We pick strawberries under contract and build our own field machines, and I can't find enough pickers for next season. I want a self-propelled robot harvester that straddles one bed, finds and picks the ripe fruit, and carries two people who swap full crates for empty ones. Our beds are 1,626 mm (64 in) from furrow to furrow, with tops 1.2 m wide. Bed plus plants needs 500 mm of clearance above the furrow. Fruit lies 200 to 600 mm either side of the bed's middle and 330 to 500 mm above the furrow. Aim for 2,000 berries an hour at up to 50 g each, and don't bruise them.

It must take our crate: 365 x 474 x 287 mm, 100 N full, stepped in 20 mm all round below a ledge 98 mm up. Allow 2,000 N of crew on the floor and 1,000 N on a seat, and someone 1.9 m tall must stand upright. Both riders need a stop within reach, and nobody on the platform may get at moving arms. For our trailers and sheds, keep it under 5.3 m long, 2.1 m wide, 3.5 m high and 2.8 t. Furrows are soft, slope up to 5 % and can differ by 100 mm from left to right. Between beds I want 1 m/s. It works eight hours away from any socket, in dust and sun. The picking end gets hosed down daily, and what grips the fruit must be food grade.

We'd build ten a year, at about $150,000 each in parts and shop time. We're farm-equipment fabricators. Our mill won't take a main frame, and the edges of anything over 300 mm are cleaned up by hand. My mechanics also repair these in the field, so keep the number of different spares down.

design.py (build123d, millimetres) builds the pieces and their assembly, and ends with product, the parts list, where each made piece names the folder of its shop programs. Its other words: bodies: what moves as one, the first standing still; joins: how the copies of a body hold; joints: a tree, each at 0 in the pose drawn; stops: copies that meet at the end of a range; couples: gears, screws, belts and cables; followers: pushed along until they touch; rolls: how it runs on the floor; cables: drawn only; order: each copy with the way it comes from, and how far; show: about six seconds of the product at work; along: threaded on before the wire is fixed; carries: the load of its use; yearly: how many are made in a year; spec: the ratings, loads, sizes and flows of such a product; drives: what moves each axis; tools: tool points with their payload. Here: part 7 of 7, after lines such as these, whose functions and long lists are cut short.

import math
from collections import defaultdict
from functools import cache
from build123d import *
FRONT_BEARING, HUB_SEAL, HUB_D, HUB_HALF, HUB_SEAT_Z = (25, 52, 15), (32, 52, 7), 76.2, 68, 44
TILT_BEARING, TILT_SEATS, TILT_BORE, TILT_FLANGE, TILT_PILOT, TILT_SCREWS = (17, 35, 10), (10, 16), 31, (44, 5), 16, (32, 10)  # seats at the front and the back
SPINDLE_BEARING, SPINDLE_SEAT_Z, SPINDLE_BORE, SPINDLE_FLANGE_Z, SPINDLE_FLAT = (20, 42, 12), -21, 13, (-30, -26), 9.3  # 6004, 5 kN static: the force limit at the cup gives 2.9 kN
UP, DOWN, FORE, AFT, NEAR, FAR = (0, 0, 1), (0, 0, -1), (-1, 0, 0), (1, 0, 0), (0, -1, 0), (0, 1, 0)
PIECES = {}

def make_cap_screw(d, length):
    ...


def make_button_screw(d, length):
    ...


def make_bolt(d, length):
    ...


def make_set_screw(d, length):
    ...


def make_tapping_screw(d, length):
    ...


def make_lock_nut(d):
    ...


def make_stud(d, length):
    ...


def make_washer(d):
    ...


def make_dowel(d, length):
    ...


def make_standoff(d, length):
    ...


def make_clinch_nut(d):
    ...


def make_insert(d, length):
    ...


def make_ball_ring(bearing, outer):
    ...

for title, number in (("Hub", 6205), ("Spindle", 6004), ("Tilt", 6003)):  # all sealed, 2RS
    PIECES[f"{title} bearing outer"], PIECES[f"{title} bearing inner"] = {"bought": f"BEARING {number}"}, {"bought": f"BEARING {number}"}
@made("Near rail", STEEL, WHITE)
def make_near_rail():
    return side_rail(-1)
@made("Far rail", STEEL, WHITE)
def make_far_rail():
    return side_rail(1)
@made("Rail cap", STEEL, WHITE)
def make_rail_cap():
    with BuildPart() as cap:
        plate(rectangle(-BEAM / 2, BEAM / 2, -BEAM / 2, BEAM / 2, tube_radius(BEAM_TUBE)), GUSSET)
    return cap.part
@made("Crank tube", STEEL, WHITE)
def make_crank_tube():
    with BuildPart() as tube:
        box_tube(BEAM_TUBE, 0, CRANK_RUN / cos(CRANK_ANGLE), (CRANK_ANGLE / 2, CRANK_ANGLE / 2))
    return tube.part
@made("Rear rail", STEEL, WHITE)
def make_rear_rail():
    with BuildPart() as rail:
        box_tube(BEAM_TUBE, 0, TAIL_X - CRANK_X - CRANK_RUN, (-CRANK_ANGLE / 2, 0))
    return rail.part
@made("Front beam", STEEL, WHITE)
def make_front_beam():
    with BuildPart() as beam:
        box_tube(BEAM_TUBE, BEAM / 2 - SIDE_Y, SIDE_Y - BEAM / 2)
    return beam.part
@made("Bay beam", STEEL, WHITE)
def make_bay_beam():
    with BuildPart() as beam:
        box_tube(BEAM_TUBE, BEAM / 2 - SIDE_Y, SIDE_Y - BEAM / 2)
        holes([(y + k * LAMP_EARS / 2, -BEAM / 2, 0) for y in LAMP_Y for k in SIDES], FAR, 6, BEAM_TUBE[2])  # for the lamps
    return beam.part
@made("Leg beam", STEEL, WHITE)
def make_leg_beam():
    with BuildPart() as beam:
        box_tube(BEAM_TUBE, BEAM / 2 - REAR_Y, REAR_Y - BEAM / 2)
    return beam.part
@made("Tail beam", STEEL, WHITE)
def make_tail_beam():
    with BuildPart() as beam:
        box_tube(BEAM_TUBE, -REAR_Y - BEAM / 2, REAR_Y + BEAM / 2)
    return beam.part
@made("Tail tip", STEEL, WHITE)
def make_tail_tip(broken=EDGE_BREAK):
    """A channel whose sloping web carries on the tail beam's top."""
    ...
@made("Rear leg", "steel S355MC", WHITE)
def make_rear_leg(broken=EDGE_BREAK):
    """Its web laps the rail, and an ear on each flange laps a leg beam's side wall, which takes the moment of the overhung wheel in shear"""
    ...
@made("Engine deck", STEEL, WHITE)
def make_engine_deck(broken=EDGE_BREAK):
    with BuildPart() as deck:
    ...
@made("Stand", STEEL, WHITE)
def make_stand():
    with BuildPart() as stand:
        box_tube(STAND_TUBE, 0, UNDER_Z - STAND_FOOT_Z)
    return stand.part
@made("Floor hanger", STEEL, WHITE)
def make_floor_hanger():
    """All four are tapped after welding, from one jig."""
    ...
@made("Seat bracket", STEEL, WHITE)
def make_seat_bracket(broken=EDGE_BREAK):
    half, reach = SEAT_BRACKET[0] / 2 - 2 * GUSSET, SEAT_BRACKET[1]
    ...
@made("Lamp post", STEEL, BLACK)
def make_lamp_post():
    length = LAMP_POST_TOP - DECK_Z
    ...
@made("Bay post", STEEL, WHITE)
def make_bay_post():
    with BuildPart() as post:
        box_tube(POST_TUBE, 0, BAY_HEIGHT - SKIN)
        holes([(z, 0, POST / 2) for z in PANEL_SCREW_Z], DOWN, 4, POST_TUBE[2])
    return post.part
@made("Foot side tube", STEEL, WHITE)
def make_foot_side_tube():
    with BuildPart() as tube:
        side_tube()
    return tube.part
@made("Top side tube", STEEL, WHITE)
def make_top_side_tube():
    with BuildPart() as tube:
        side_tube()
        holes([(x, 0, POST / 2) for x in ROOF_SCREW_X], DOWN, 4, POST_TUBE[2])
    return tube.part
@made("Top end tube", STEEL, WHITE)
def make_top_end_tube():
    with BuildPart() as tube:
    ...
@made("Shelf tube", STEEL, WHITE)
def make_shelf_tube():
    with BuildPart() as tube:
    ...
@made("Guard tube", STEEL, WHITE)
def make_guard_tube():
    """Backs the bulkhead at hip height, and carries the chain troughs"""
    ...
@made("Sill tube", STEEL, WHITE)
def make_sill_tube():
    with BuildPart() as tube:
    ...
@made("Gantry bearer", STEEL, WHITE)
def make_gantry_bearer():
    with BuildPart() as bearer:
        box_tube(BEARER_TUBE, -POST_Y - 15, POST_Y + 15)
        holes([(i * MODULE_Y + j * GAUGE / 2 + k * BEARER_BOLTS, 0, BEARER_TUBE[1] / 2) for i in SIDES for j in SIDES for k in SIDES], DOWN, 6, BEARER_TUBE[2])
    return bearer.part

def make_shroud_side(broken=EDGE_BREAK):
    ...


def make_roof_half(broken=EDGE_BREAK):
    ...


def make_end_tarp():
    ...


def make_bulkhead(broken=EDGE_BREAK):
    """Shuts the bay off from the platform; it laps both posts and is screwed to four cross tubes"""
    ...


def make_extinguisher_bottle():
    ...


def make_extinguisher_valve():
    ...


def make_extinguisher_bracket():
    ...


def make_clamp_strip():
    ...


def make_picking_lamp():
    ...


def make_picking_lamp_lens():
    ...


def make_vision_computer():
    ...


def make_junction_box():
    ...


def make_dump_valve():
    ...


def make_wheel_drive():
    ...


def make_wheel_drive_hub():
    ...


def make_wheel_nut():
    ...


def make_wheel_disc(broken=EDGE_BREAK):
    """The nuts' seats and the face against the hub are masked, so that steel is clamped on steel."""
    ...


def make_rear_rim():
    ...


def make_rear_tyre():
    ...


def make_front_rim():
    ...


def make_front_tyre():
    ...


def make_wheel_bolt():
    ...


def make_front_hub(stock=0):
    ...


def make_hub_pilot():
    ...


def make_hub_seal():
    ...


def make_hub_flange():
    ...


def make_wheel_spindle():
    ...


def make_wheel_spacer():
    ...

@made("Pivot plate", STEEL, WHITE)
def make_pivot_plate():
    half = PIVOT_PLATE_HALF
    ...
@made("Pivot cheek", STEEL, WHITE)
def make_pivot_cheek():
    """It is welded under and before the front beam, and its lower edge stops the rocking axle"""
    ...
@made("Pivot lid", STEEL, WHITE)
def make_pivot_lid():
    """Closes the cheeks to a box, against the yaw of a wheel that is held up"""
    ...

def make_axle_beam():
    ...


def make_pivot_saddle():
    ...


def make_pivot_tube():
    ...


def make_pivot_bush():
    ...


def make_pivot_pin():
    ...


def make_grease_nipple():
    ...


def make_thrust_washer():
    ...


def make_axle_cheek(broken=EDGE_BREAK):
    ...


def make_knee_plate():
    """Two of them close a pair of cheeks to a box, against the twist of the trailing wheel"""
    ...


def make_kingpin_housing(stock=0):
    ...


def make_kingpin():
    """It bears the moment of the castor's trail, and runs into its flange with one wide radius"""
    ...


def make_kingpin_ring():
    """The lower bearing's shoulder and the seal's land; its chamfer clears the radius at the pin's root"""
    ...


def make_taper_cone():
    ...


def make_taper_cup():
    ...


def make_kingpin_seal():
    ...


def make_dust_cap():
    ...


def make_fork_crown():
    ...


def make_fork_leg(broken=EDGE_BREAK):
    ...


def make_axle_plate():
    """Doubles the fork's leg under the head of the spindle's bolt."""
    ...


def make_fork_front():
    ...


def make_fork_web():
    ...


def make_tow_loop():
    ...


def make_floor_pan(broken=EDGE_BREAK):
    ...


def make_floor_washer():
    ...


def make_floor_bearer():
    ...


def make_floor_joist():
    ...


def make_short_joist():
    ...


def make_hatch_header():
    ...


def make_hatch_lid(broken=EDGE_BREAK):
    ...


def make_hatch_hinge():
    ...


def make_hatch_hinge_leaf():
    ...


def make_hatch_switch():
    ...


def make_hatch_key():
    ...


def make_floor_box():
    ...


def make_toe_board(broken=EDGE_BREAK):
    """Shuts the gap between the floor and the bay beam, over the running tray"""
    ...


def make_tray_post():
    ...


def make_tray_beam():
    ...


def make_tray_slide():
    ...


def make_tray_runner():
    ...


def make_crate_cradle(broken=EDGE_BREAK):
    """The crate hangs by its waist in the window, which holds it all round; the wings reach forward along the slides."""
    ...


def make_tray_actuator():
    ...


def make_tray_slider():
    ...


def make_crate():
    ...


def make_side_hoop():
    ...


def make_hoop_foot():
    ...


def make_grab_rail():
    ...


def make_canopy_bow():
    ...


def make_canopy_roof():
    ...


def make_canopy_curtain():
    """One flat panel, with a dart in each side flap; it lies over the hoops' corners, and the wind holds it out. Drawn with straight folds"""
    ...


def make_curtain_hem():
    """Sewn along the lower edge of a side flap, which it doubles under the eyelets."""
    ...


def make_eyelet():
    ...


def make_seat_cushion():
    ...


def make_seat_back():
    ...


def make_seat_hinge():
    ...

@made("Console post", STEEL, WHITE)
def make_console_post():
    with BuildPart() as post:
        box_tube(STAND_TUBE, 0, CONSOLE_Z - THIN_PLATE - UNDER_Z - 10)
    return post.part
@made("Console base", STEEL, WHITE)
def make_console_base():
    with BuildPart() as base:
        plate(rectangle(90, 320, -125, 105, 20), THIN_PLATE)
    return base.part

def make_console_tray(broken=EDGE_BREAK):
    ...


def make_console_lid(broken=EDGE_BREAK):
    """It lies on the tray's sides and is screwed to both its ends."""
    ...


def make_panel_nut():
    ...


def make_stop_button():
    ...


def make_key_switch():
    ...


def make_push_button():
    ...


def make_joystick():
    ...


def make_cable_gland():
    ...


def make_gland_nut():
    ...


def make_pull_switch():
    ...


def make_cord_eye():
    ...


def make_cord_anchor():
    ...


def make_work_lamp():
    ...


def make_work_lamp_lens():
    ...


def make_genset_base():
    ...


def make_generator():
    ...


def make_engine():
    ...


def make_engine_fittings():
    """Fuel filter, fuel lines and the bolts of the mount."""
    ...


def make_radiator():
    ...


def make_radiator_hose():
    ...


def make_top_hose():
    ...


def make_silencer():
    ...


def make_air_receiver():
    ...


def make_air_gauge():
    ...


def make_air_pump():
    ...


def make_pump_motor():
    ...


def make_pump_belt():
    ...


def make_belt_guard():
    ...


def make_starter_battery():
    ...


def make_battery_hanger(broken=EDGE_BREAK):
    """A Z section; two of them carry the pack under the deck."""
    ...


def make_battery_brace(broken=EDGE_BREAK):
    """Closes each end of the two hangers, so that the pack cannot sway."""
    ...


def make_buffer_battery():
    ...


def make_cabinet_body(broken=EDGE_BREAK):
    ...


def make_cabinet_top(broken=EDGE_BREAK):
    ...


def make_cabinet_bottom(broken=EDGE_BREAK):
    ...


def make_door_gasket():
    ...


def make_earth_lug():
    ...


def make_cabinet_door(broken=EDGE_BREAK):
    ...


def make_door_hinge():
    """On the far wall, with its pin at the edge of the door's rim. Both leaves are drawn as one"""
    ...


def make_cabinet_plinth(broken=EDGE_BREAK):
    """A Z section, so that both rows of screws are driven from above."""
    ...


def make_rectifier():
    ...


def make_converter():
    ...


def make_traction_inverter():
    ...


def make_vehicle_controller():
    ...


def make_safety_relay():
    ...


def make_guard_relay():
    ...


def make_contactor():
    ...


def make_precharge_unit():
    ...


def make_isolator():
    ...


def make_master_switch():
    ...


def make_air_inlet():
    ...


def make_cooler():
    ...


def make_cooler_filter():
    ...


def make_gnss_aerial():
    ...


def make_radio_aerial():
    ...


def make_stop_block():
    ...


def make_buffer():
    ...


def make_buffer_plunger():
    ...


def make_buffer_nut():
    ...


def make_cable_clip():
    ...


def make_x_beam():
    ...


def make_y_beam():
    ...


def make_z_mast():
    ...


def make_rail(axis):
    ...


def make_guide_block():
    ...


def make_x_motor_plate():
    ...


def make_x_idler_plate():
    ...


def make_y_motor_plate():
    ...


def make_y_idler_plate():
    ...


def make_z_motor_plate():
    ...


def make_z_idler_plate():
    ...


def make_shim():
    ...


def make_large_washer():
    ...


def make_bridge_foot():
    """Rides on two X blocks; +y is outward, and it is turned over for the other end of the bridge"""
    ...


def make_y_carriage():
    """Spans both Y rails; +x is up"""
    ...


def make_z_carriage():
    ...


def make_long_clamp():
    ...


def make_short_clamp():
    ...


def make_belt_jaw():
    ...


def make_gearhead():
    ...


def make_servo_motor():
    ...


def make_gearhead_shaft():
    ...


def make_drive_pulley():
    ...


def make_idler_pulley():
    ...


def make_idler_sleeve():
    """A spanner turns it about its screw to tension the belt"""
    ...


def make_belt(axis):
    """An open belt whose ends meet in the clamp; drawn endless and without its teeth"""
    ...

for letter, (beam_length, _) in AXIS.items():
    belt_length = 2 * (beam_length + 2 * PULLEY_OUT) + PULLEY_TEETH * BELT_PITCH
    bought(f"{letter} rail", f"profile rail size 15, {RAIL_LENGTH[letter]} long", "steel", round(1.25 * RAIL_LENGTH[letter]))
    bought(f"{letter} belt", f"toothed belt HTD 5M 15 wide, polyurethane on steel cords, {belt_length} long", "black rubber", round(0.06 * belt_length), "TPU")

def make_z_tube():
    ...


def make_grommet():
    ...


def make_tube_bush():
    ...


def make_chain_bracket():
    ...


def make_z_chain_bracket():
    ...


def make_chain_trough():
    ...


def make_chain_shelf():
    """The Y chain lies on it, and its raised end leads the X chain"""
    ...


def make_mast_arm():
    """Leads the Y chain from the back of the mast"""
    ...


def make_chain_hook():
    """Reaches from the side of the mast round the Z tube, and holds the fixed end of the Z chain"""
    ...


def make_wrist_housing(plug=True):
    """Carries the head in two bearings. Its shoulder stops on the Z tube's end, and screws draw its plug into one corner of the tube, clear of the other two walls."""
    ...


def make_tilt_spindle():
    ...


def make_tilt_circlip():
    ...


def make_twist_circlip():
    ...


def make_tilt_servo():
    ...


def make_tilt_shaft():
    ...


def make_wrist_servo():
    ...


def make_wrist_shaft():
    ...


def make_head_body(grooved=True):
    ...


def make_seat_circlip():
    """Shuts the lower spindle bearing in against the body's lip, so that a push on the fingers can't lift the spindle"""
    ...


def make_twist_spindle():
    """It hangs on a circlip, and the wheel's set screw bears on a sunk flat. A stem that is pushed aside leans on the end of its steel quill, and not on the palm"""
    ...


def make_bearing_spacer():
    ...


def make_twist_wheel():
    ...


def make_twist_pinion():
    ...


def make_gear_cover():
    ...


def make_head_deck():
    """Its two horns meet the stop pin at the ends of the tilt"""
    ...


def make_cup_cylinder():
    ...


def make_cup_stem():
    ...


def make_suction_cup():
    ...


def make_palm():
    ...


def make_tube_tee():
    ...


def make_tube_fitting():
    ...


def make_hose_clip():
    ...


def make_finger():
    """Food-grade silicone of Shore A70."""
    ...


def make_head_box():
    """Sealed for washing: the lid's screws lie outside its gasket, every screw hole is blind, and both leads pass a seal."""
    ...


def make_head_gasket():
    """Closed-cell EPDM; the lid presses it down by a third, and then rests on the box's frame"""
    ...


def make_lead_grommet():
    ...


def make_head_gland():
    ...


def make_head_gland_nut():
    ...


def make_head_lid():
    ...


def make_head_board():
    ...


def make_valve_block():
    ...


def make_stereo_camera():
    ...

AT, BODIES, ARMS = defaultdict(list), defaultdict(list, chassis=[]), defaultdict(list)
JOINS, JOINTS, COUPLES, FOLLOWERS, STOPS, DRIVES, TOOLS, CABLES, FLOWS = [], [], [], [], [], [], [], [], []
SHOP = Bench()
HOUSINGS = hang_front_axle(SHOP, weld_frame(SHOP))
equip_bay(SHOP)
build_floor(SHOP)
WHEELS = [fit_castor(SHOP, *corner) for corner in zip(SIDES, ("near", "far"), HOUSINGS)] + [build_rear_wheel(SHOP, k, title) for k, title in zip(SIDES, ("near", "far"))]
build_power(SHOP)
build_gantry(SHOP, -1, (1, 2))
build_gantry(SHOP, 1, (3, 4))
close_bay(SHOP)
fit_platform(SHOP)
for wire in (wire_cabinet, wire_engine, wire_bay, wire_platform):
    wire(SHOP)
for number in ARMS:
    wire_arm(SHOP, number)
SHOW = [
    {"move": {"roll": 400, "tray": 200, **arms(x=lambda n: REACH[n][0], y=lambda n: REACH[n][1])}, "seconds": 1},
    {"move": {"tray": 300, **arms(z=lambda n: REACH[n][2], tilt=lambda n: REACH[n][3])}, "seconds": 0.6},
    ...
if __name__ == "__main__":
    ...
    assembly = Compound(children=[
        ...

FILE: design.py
        *[place * make_console_tray() for place in AT["Console tray"]],  # Console tray
        *[place * make_axle_beam() for place in AT["Axle beam"]],  # Axle beam
        *[place * make_pivot_tube() for place in AT["Pivot tube"]],  # Pivot tube
        *[place * make_pivot_saddle() for place in AT["Pivot saddle"]],  # Pivot saddle
        *[place * make_axle_cheek() for place in AT["Axle cheek"]],  # Axle cheek
        *[place * make_kingpin_housing() for place in AT["Kingpin housing"]],  # Kingpin housing
        *[place * make_knee_plate() for place in AT["Knee plate"]],  # Knee plate
        *[place * make_pivot_bush() for place in AT["Pivot bush"]],  # Pivot bush
        *[place * make_taper_cup() for place in AT["Taper cup"]],  # Taper cup
        *[place * make_taper_cone() for place in AT["Taper cone"]],  # Taper cone
        *[place * make_kingpin_seal() for place in AT["Kingpin seal"]],  # Kingpin seal
        *[place * make_pivot_pin() for place in AT["Pivot pin"]],  # Pivot pin
        *[place * make_grease_nipple() for place in AT["Grease nipple"]],  # Grease nipple
        *[place * make_picking_lamp() for place in AT["Picking lamp"]],  # Picking lamp
        *[place * make_picking_lamp_lens() for place in AT["Picking lamp lens"]],  # Picking lamp lens
        *[place * make_junction_box() for place in AT["Junction box"]],  # Junction box
        *[place * make_dump_valve() for place in AT["Dump valve"]],  # Dump valve
        *[place * make_floor_pan() for place in AT["Floor pan"]],  # Floor pan
        *[place * make_floor_bearer() for place in AT["Floor bearer"]],  # Floor bearer
        *[place * make_hatch_header() for place in AT["Hatch header"]],  # Hatch header
        *[place * make_short_joist() for place in AT["Short joist"]],  # Short joist
        *[place * make_floor_joist() for place in AT["Floor joist"]],  # Floor joist
        *[place * make_tray_post() for place in AT["Tray post"]],  # Tray post
        *[place * make_tray_beam() for place in AT["Tray beam"]],  # Tray beam
        *[place * make_toe_board() for place in AT["Toe board"]],  # Toe board
        *[place * make_tray_actuator() for place in AT["Tray actuator"]],  # Tray actuator
        *[place * make_tray_slider() for place in AT["Tray slider"]],  # Tray slider
        *[place * make_tray_slide() for place in AT["Tray slide"]],  # Tray slide
        *[place * make_tray_runner() for place in AT["Tray runner"]],  # Tray runner
        *[place * make_crate_cradle() for place in AT["Crate cradle"]],  # Crate cradle
        *[place * make_crate() for place in AT["Crate"]],  # Crate
        *[place * make_hatch_switch() for place in AT["Hatch switch"]],  # Hatch switch
        *[place * make_hatch_key() for place in AT["Hatch key"]],  # Hatch key
        *[place * make_floor_box() for place in AT["Floor box"]],  # Floor box
        *[place * make_floor_washer() for place in AT["Floor washer"]],  # Floor washer
        *[place * make_hatch_lid() for place in AT["Hatch lid"]],  # Hatch lid
        *[place * make_hatch_hinge() for place in AT["Hatch hinge"]],  # Hatch hinge
        *[place * make_hatch_hinge_leaf() for place in AT["Hatch hinge leaf"]],  # Hatch hinge leaf
        *[place * make_fork_crown() for place in AT["Fork crown"]],  # Fork crown
        *[place * make_fork_leg() for place in AT["Fork leg"]],  # Fork leg
        *[place * make_axle_plate() for place in AT["Axle plate"]],  # Axle plate
        *[place * make_fork_front() for place in AT["Fork front"]],  # Fork front
        *[place * make_fork_web() for place in AT["Fork web"]],  # Fork web
        *[place * make_tow_loop() for place in AT["Tow loop"]],  # Tow loop
        *[place * make_kingpin() for place in AT["Kingpin"]],  # Kingpin
        *[place * make_kingpin_ring() for place in AT["Kingpin ring"]],  # Kingpin ring
        *[place * make_front_hub() for place in AT["Front hub"]],  # Front hub
        *[place * make_hub_flange() for place in AT["Hub flange"]],  # Hub flange
        *[place * make_hub_pilot() for place in AT["Hub pilot"]],  # Hub pilot
        *[place * make_ball_ring(FRONT_BEARING, True) for place in AT["Hub bearing outer"]],  # Hub bearing outer
        *[place * make_ball_ring(FRONT_BEARING, False) for place in AT["Hub bearing inner"]],  # Hub bearing inner
        *[place * make_wheel_spindle() for place in AT["Wheel spindle"]],  # Wheel spindle
        *[place * make_hub_seal() for place in AT["Hub seal"]],  # Hub seal
        *[place * make_wheel_spacer() for place in AT["Wheel spacer"]],  # Wheel spacer
        *[place * make_front_rim() for place in AT["Front rim"]],  # Front rim
        *[place * make_front_tyre() for place in AT["Front tyre"]],  # Front tyre
        *[place * make_wheel_bolt() for place in AT["Wheel bolt"]],  # Wheel bolt
        *[place * make_thrust_washer() for place in AT["Thrust washer"]],  # Thrust washer
        *[place * make_dust_cap() for place in AT["Dust cap"]],  # Dust cap
        *[place * make_wheel_drive() for place in AT["Wheel drive"]],  # Wheel drive
        *[place * make_wheel_drive_hub() for place in AT["Wheel drive hub"]],  # Wheel drive hub
        *[place * make_rear_rim() for place in AT["Rear rim"]],  # Rear rim
        *[place * make_wheel_disc() for place in AT["Wheel disc"]],  # Wheel disc
        *[place * make_rear_tyre() for place in AT["Rear tyre"]],  # Rear tyre
        *[place * make_wheel_nut() for place in AT["Wheel nut"]],  # Wheel nut
        *[place * make_battery_hanger() for place in AT["Battery hanger"]],  # Battery hanger
        *[place * make_battery_brace() for place in AT["Battery brace"]],  # Battery brace
        *[place * make_buffer_battery() for place in AT["Buffer battery"]],  # Buffer battery
        *[place * make_genset_base() for place in AT["Genset base"]],  # Genset base
        *[place * make_generator() for place in AT["Generator"]],  # Generator
        *[place * make_engine() for place in AT["Engine"]],  # Engine
        *[place * make_engine_fittings() for place in AT["Engine fittings"]],  # Engine fittings
        *[place * make_radiator() for place in AT["Radiator"]],  # Radiator
        *[place * make_radiator_hose() for place in AT["Radiator hose"]],  # Radiator hose
        *[place * make_top_hose() for place in AT["Top hose"]],  # Top hose
        *[place * make_silencer() for place in AT["Silencer"]],  # Silencer
        *[place * make_air_receiver() for place in AT["Air receiver"]],  # Air receiver
        *[place * make_air_gauge() for place in AT["Air gauge"]],  # Air gauge
        *[place * make_air_pump() for place in AT["Air pump"]],  # Air pump
        *[place * make_pump_motor() for place in AT["Pump motor"]],  # Pump motor
        *[place * make_pump_belt() for place in AT["Pump belt"]],  # Pump belt
        *[place * make_belt_guard() for place in AT["Belt guard"]],  # Belt guard
        *[place * make_starter_battery() for place in AT["Starter battery"]],  # Starter battery
        *[place * make_cabinet_plinth() for place in AT["Cabinet plinth"]],  # Cabinet plinth
        *[place * make_earth_lug() for place in AT["Earth lug"]],  # Earth lug
        *[place * make_cabinet_body() for place in AT["Cabinet body"]],  # Cabinet body
        *[place * make_cabinet_bottom() for place in AT["Cabinet bottom"]],  # Cabinet bottom
        *[place * make_cabinet_top() for place in AT["Cabinet top"]],  # Cabinet top
        *[place * make_gnss_aerial() for place in AT["GNSS aerial"]],  # GNSS aerial
        *[place * make_panel_nut() for place in AT["Panel nut"]],  # Panel nut
        *[place * make_radio_aerial() for place in AT["Radio aerial"]],  # Radio aerial
        *[place * make_cable_gland() for place in AT["Cable gland"]],  # Cable gland
        *[place * make_gland_nut() for place in AT["Gland nut"]],  # Gland nut
        *[place * make_head_gland() for place in AT["Head gland"]],  # Head gland
        *[place * make_head_gland_nut() for place in AT["Head gland nut"]],  # Head gland nut
        *[place * make_isolator() for place in AT["Isolator"]],  # Isolator
        *[place * make_master_switch() for place in AT["Master switch"]],  # Master switch
        *[place * make_air_inlet() for place in AT["Air inlet"]],  # Air inlet
        *[place * make_cooler() for place in AT["Cooler"]],  # Cooler
        *[place * make_cooler_filter() for place in AT["Cooler filter"]],  # Cooler filter
        *[place * make_rectifier() for place in AT["Rectifier"]],  # Rectifier
        *[place * make_converter() for place in AT["Converter"]],  # Converter
        *[place * make_vehicle_controller() for place in AT["Vehicle controller"]],  # Vehicle controller
        *[place * make_traction_inverter() for place in AT["Traction inverter"]],  # Traction inverter
        *[place * make_safety_relay() for place in AT["Safety relay"]],  # Safety relay
        *[place * make_guard_relay() for place in AT["Guard relay"]],  # Guard relay
        *[place * make_contactor() for place in AT["Contactor"]],  # Contactor
        *[place * make_precharge_unit() for place in AT["Precharge unit"]],  # Precharge unit
        *[place * make_door_gasket() for place in AT["Door gasket"]],  # Door gasket
        *[place * make_cabinet_door() for place in AT["Cabinet door"]],  # Cabinet door
        *[place * make_door_hinge() for place in AT["Door hinge"]],  # Door hinge
        *[place * make_x_beam() for place in AT["X beam"]],  # X beam
        *[place * make_x_motor_plate() for place in AT["X motor plate"]],  # X motor plate
        *[place * make_x_idler_plate() for place in AT["X idler plate"]],  # X idler plate
        *[place * make_gearhead() for place in AT["Gearhead"]],  # Gearhead
        *[place * make_servo_motor() for place in AT["Servo motor"]],  # Servo motor
        *[place * make_gearhead_shaft() for place in AT["Gearhead shaft"]],  # Gearhead shaft
        *[place * make_drive_pulley() for place in AT["Drive pulley"]],  # Drive pulley
        *[place * make_idler_pulley() for place in AT["Idler pulley"]],  # Idler pulley
        *[place * make_idler_sleeve() for place in AT["Idler sleeve"]],  # Idler sleeve
        *[place * make_rail("X") for place in AT["X rail"]],  # X rail
        *[place * make_belt("X") for place in AT["X belt"]],  # X belt
        *[place * make_guide_block() for place in AT["Guide block"]],  # Guide block
        *[place * make_stop_block() for place in AT["Stop block"]],  # Stop block
        *[place * make_buffer() for place in AT["Buffer"]],  # Buffer
        *[place * make_buffer_plunger() for place in AT["Buffer plunger"]],  # Buffer plunger
        *[place * make_buffer_nut() for place in AT["Buffer nut"]],  # Buffer nut
        *[place * make_belt_jaw() for place in AT["Belt jaw"]],  # Belt jaw
        *[place * make_long_clamp() for place in AT["Long clamp"]],  # Long clamp
        *[place * make_shim() for place in AT["Shim"]],  # Shim
        *[place * make_large_washer() for place in AT["Large washer"]],  # Large washer
        *[place * make_y_beam() for place in AT["Y beam"]],  # Y beam
        *[place * make_y_motor_plate() for place in AT["Y motor plate"]],  # Y motor plate
        *[place * make_y_idler_plate() for place in AT["Y idler plate"]],  # Y idler plate
        *[place * make_rail("Y") for place in AT["Y rail"]],  # Y rail
        *[place * make_belt("Y") for place in AT["Y belt"]],  # Y belt
        *[place * make_bridge_foot() for place in AT["Bridge foot"]],  # Bridge foot
        *[place * make_short_clamp() for place in AT["Short clamp"]],  # Short clamp
        *[place * make_y_carriage() for place in AT["Y carriage"]],  # Y carriage
        *[place * make_z_mast() for place in AT["Z mast"]],  # Z mast
        *[place * make_z_motor_plate() for place in AT["Z motor plate"]],  # Z motor plate
        *[place * make_z_idler_plate() for place in AT["Z idler plate"]],  # Z idler plate
        *[place * make_rail("Z") for place in AT["Z rail"]],  # Z rail
        *[place * make_belt("Z") for place in AT["Z belt"]],  # Z belt
        *[place * make_cable_clip() for place in AT["Cable clip"]],  # Cable clip
        *[place * make_z_carriage() for place in AT["Z carriage"]],  # Z carriage
        *[place * make_z_tube() for place in AT["Z tube"]],  # Z tube
        *[place * make_tube_bush() for place in AT["Tube bush"]],  # Tube bush
        *[place * make_grommet() for place in AT["Grommet"]],  # Grommet
        *[place * make_chain_bracket() for place in AT["Chain bracket"]],  # Chain bracket
        *[place * make_z_chain_bracket() for place in AT["Z chain bracket"]],  # Z chain bracket
        *[place * make_wrist_housing() for place in AT["Wrist housing"]],  # Wrist housing
        *[place * make_ball_ring(TILT_BEARING, True) for place in AT["Tilt bearing outer"]],  # Tilt bearing outer
        *[place * make_ball_ring(TILT_BEARING, False) for place in AT["Tilt bearing inner"]],  # Tilt bearing inner
        *[place * make_head_body() for place in AT["Head body"]],  # Head body
        *[place * make_tilt_spindle() for place in AT["Tilt spindle"]],  # Tilt spindle
        *[place * make_ball_ring(SPINDLE_BEARING, True) for place in AT["Spindle bearing outer"]],  # Spindle bearing outer
        *[place * make_ball_ring(SPINDLE_BEARING, False) for place in AT["Spindle bearing inner"]],  # Spindle bearing inner
        *[place * make_seat_circlip() for place in AT["Seat circlip"]],  # Seat circlip
        *[place * make_bearing_spacer() for place in AT["Bearing spacer"]],  # Bearing spacer
        *[place * make_twist_spindle() for place in AT["Twist spindle"]],  # Twist spindle
        *[place * make_twist_wheel() for place in AT["Twist wheel"]],  # Twist wheel
        *[place * make_twist_circlip() for place in AT["Twist circlip"]],  # Twist circlip
        *[place * make_palm() for place in AT["Palm"]],  # Palm
        *[place * make_finger() for place in AT["Finger"]],  # Finger
        *[place * make_tube_tee() for place in AT["Tube tee"]],  # Tube tee
        *[place * make_tube_fitting() for place in AT["Tube fitting"]],  # Tube fitting
        *[place * make_hose_clip() for place in AT["Hose clip"]],  # Hose clip
        *[place * make_gear_cover() for place in AT["Gear cover"]],  # Gear cover
        *[place * make_stereo_camera() for place in AT["Stereo camera"]],  # Stereo camera
        *[place * make_head_deck() for place in AT["Head deck"]],  # Head deck
        *[place * make_wrist_servo() for place in AT["Wrist servo"]],  # Wrist servo
        *[place * make_wrist_shaft() for place in AT["Wrist shaft"]],  # Wrist shaft
        *[place * make_twist_pinion() for place in AT["Twist pinion"]],  # Twist pinion
        *[place * make_valve_block() for place in AT["Valve block"]],  # Valve block
        *[place * make_head_box() for place in AT["Head box"]],  # Head box
        *[place * make_lead_grommet() for place in AT["Lead grommet"]],  # Lead grommet
        *[place * make_head_board() for place in AT["Head board"]],  # Head board
        *[place * make_head_gasket() for place in AT["Head gasket"]],  # Head gasket
        *[place * make_head_lid() for place in AT["Head lid"]],  # Head lid
        *[place * make_cup_cylinder() for place in AT["Cup cylinder"]],  # Cup cylinder
        *[place * make_cup_stem() for place in AT["Cup stem"]],  # Cup stem
        *[place * make_suction_cup() for place in AT["Suction cup"]],  # Suction cup
        *[place * make_tilt_circlip() for place in AT["Tilt circlip"]],  # Tilt circlip
        *[place * make_tilt_servo() for place in AT["Tilt servo"]],  # Tilt servo
        *[place * make_tilt_shaft() for place in AT["Tilt shaft"]],  # Tilt shaft
        *[place * make_chain_hook() for place in AT["Chain hook"]],  # Chain hook
        *[place * make_mast_arm() for place in AT["Mast arm"]],  # Mast arm
        *[place * make_chain_shelf() for place in AT["Chain shelf"]],  # Chain shelf
        *[place * make_chain_trough() for place in AT["Chain trough"]],  # Chain trough
        *[place * make_vision_computer() for place in AT["Vision computer"]],  # Vision computer
        *[place * make_bulkhead() for place in AT["Bulkhead"]],  # Bulkhead
        *[place * make_extinguisher_bracket() for place in AT["Extinguisher bracket"]],  # Extinguisher bracket
        *[place * make_extinguisher_bottle() for place in AT["Extinguisher bottle"]],  # Extinguisher bottle
        *[place * make_extinguisher_valve() for place in AT["Extinguisher valve"]],  # Extinguisher valve
        *[place * make_end_tarp() for place in AT["End tarp"]],  # End tarp
        *[place * make_clamp_strip() for place in AT["Clamp strip"]],  # Clamp strip
        *[place * make_roof_half() for place in AT["Roof half"]],  # Roof half
        *[place * make_shroud_side() for place in AT["Shroud side"]],  # Shroud side
        *[place * make_work_lamp() for place in AT["Work lamp"]],  # Work lamp
        *[place * make_work_lamp_lens() for place in AT["Work lamp lens"]],  # Work lamp lens
        *[place * make_seat_cushion() for place in AT["Seat cushion"]],  # Seat cushion
        *[place * make_seat_back() for place in AT["Seat back"]],  # Seat back
        *[place * make_seat_hinge() for place in AT["Seat hinge"]],  # Seat hinge
        *[place * make_pull_switch() for place in AT["Pull switch"]],  # Pull switch
        *[place * make_cord_eye() for place in AT["Cord eye"]],  # Cord eye
        *[place * make_cord_anchor() for place in AT["Cord anchor"]],  # Cord anchor
        *[place * make_console_lid() for place in AT["Console lid"]],  # Console lid
        *[place * make_stop_button() for place in AT["Stop button"]],  # Stop button
        *[place * make_key_switch() for place in AT["Key switch"]],  # Key switch
        *[place * make_push_button() for place in AT["Push button"]],  # Push button
        *[place * make_joystick() for place in AT["Joystick"]],  # Joystick
        *[place * make_side_hoop() for place in AT["Side hoop"]],  # Side hoop
        *[place * make_canopy_bow() for place in AT["Canopy bow"]],  # Canopy bow
        *[place * make_grab_rail() for place in AT["Grab rail"]],  # Grab rail
        *[place * make_hoop_foot() for place in AT["Hoop foot"]],  # Hoop foot
        *[place * make_canopy_roof() for place in AT["Canopy roof"]],  # Canopy roof
        *[place * make_canopy_curtain() for place in AT["Canopy curtain"]],  # Canopy curtain
        *[place * make_curtain_hem() for place in AT["Curtain hem"]],  # Curtain hem
        *[place * make_eyelet() for place in AT["Eyelet"]],  # Eyelet
        *[place * make_bolt(8, 16) for place in AT["Bolt M8x16"]],  # Bolt M8x16
        *[place * make_bolt(8, 20) for place in AT["Bolt M8x20"]],  # Bolt M8x20
        *[place * make_bolt(16, 45) for place in AT["Bolt M16x45"]],  # Bolt M16x45
        *[place * make_button_screw(4, 8) for place in AT["Button screw M4x8"]],  # Button screw M4x8
        *[place * make_button_screw(4, 6) for place in AT["Button screw M4x6"]],  # Button screw M4x6
        *[place * make_button_screw(4, 10) for place in AT["Button screw M4x10"]],  # Button screw M4x10
        *[place * make_button_screw(4, 12) for place in AT["Button screw M4x12"]],  # Button screw M4x12
        *[place * make_button_screw(4, 45) for place in AT["Button screw M4x45"]],  # Button screw M4x45
        *[place * make_cap_screw(3, 8) for place in AT["Cap screw M3x8"]],  # Cap screw M3x8
        *[place * make_cap_screw(3, 12) for place in AT["Cap screw M3x12"]],  # Cap screw M3x12
        *[place * make_cap_screw(3, 16) for place in AT["Cap screw M3x16"]],  # Cap screw M3x16
        *[place * make_cap_screw(3, 30) for place in AT["Cap screw M3x30"]],  # Cap screw M3x30
        *[place * make_cap_screw(3, 35) for place in AT["Cap screw M3x35"]],  # Cap screw M3x35
        *[place * make_cap_screw(4, 10) for place in AT["Cap screw M4x10"]],  # Cap screw M4x10
        *[place * make_cap_screw(4, 12) for place in AT["Cap screw M4x12"]],  # Cap screw M4x12
        *[place * make_cap_screw(4, 16) for place in AT["Cap screw M4x16"]],  # Cap screw M4x16
        *[place * make_cap_screw(4, 20) for place in AT["Cap screw M4x20"]],  # Cap screw M4x20
        *[place * make_cap_screw(4, 25) for place in AT["Cap screw M4x25"]],  # Cap screw M4x25
        *[place * make_cap_screw(4, 30) for place in AT["Cap screw M4x30"]],  # Cap screw M4x30
        *[place * make_cap_screw(5, 8) for place in AT["Cap screw M5x8"]],  # Cap screw M5x8
        *[place * make_cap_screw(5, 10) for place in AT["Cap screw M5x10"]],  # Cap screw M5x10
        *[place * make_cap_screw(5, 12) for place in AT["Cap screw M5x12"]],  # Cap screw M5x12
        *[place * make_cap_screw(5, 16) for place in AT["Cap screw M5x16"]],  # Cap screw M5x16
        *[place * make_cap_screw(5, 20) for place in AT["Cap screw M5x20"]],  # Cap screw M5x20
        *[place * make_cap_screw(6, 10) for place in AT["Cap screw M6x10"]],  # Cap screw M6x10
        *[place * make_cap_screw(6, 12) for place in AT["Cap screw M6x12"]],  # Cap screw M6x12
        *[place * make_cap_screw(6, 16) for place in AT["Cap screw M6x16"]],  # Cap screw M6x16
        *[place * make_cap_screw(6, 25) for place in AT["Cap screw M6x25"]],  # Cap screw M6x25
        *[place * make_cap_screw(6, 30) for place in AT["Cap screw M6x30"]],  # Cap screw M6x30
        *[place * make_cap_screw(8, 12) for place in AT["Cap screw M8x12"]],  # Cap screw M8x12
        *[place * make_cap_screw(8, 16) for place in AT["Cap screw M8x16"]],  # Cap screw M8x16
        *[place * make_cap_screw(8, 45) for place in AT["Cap screw M8x45"]],  # Cap screw M8x45
        *[place * make_cap_screw(10, 25) for place in AT["Cap screw M10x25"]],  # Cap screw M10x25
        *[place * make_cap_screw(10, 65) for place in AT["Cap screw M10x65"]],  # Cap screw M10x65
        *[place * make_cap_screw(12, 30) for place in AT["Cap screw M12x30"]],  # Cap screw M12x30
        *[place * make_clinch_nut(4) for place in AT["Clinch nut M4"]],  # Clinch nut M4
        *[place * make_dowel(6, 20) for place in AT["Dowel 6x20"]],  # Dowel 6x20
        *[place * make_insert(5, 6) for place in AT["Insert M5x6"]],  # Insert M5x6
        *[place * make_lock_nut(4) for place in AT["Lock nut M4"]],  # Lock nut M4
        *[place * make_lock_nut(5) for place in AT["Lock nut M5"]],  # Lock nut M5
        *[place * make_lock_nut(6) for place in AT["Lock nut M6"]],  # Lock nut M6
        *[place * make_lock_nut(8) for place in AT["Lock nut M8"]],  # Lock nut M8
        *[place * make_lock_nut(20) for place in AT["Lock nut M20"]],  # Lock nut M20
        *[place * make_set_screw(3, 6) for place in AT["Set screw M3x6"]],  # Set screw M3x6
        *[place * make_set_screw(4, 6) for place in AT["Set screw M4x6"]],  # Set screw M4x6
        *[place * make_set_screw(4, 8) for place in AT["Set screw M4x8"]],  # Set screw M4x8
        *[place * make_standoff(5, 6) for place in AT["Standoff M5x6"]],  # Standoff M5x6
        *[place * make_stud(5, 16) for place in AT["Stud M5x16"]],  # Stud M5x16
        *[place * make_stud(6, 16) for place in AT["Stud M6x16"]],  # Stud M6x16
        *[place * make_tapping_screw(2.9, 9.5) for place in AT["Tapping screw 2.9x9.5"]],  # Tapping screw 2.9x9.5
        *[place * make_tapping_screw(2.9, 13) for place in AT["Tapping screw 2.9x13"]],  # Tapping screw 2.9x13
        *[place * make_washer(12) for place in AT["Washer M12"]],  # Washer M12
    ])

product = {
    "name": "Strawberry harvester",
    "yearly": 10,
    "pieces": {name: PIECES[name] for name in AT},
    "bodies": dict(BODIES),
    "joins": JOINS,
    "joints": JOINTS,
    "stops": STOPS,
    "couples": COUPLES,
    "followers": FOLLOWERS,
    "drives": DRIVES,
    "tools": TOOLS,
    "rolls": {"along": FORE, "wheels": WHEELS},
    "carries": [{"on": ["Floor pan-1"], "newtons": 2000}, {"on": ["Hatch lid-1"], "newtons": 1000}, {"on": ["Seat cushion-1"], "newtons": 1000}, {"on": ["Crate-1"], "newtons": 100}],

    # Rails
    #   240 V three-phase, 75 A: generator, its breakers and residual-current trip; 71 A at the peak of all loads
    #     63 A on 10 mm2, through the isolator to the cabinet: rectifier 13 A and two inverters 14 A each, 41 A together and 55 A at their peak
    #     16 A on 2.5 mm2 to the compressor
    #   earth: a core of each 240 V cable; the cabinet, its door and the frame each have a stud or screw of their own
    #   48 V DC, 125 A on two cores of 25 mm2: rectifier, and buffer pack through the master switch; converter (27 A, 6 mm2) and cooler (1 A) lie before the contactors
    #   48 V DC behind two contactors in series, to the junction boxes (25 mm2 to the rear one, 16 mm2 on to the front one): the power stages of all twenty servos and the tray actuator
    #     the first contactor closes onto the precharge unit, whose 10 ohm fill the drivers' 21 mF with 4.8 A; the second closes at 95 %, after 0.7 s, with 80 A, and the unit's relay opens
    #   24 V DC, 50 A on 10 mm2: converter, straight to the junction boxes for lamps, computers, head boards, network and the drivers' logic (31 A); a lead of its own to controller, both relays and console
    #     the key switches the converter on, so that nothing draws on the pack of a parked machine
    #   12 V DC, 250 A cranking: starter battery and its fuse, to the engine
    #   air, 8 bar: receiver, to the dump valve, which gives 6 bar to each valve block by a hose of its own; these give 1.7 bar to the fingers, and vacuum to the cup
    # Drives and inputs
    #   wheel motors (14 A, 21 A peak), their brakes and encoders: one inverter and one cable each; their difference in speed steers
    #   tray actuator: driver and brake built in, on CAN through the floor box
    #   X, Y and Z servos (8 A, 14 A at their force limit; 1.5 mm2), tilt and twist servos: drivers, encoders and brake outputs built in; each has its own fused lead with 48 V, 24 V and EtherCAT from the junction box
    #   camera: data lead to the arm's computer; valves and vacuum switch: head board, on RS-485 by its own lead and on through the computer's 24 V lead
    # Networks
    #   EtherCAT: four segments, one to an arm; the arm's computer is its only master, and a six-port junction in the box branches to its five servos
    #   Ethernet: vehicle controller, to the switch in the rear box, to that in the front box; each computer has a lead of its own to a switch
    #   CAN: vehicle controller, to both inverters, and in the Ethernet lead's sheath through both boxes to the joystick and the tray
    #   arms and tray share room: the controller keeps them apart
    # Safety circuits, two channels each; the outputs of both relays lie in series, so that either drops both contactors and the precharge relay, vents the air at the dump valve
    #   and takes the inverters' torque off: all four arms, the tray and the wheels are then dead, and all brakes close
    #   safety relay: stop button and both pull cords in series
    #   guard relay: the hatch switch's contacts for key and lock. The hatch button has the controller bring up the crate and halt; the relay then drops its outputs,
    #     and frees the lock 2 s after both mirror contacts have closed. Nothing can start until the hatch is shut and locked again
    #   reset button on the console: starts both relays, through the mirror contacts of both contactors and of the precharge relay, so that a welded contact bars the next start
    "cables": CABLES,
    "order": SHOP.steps,
    "show": SHOW,
    "spec": {"grams": 2300000, "size": [4750, None, 3100], "flows": FLOWS},
}
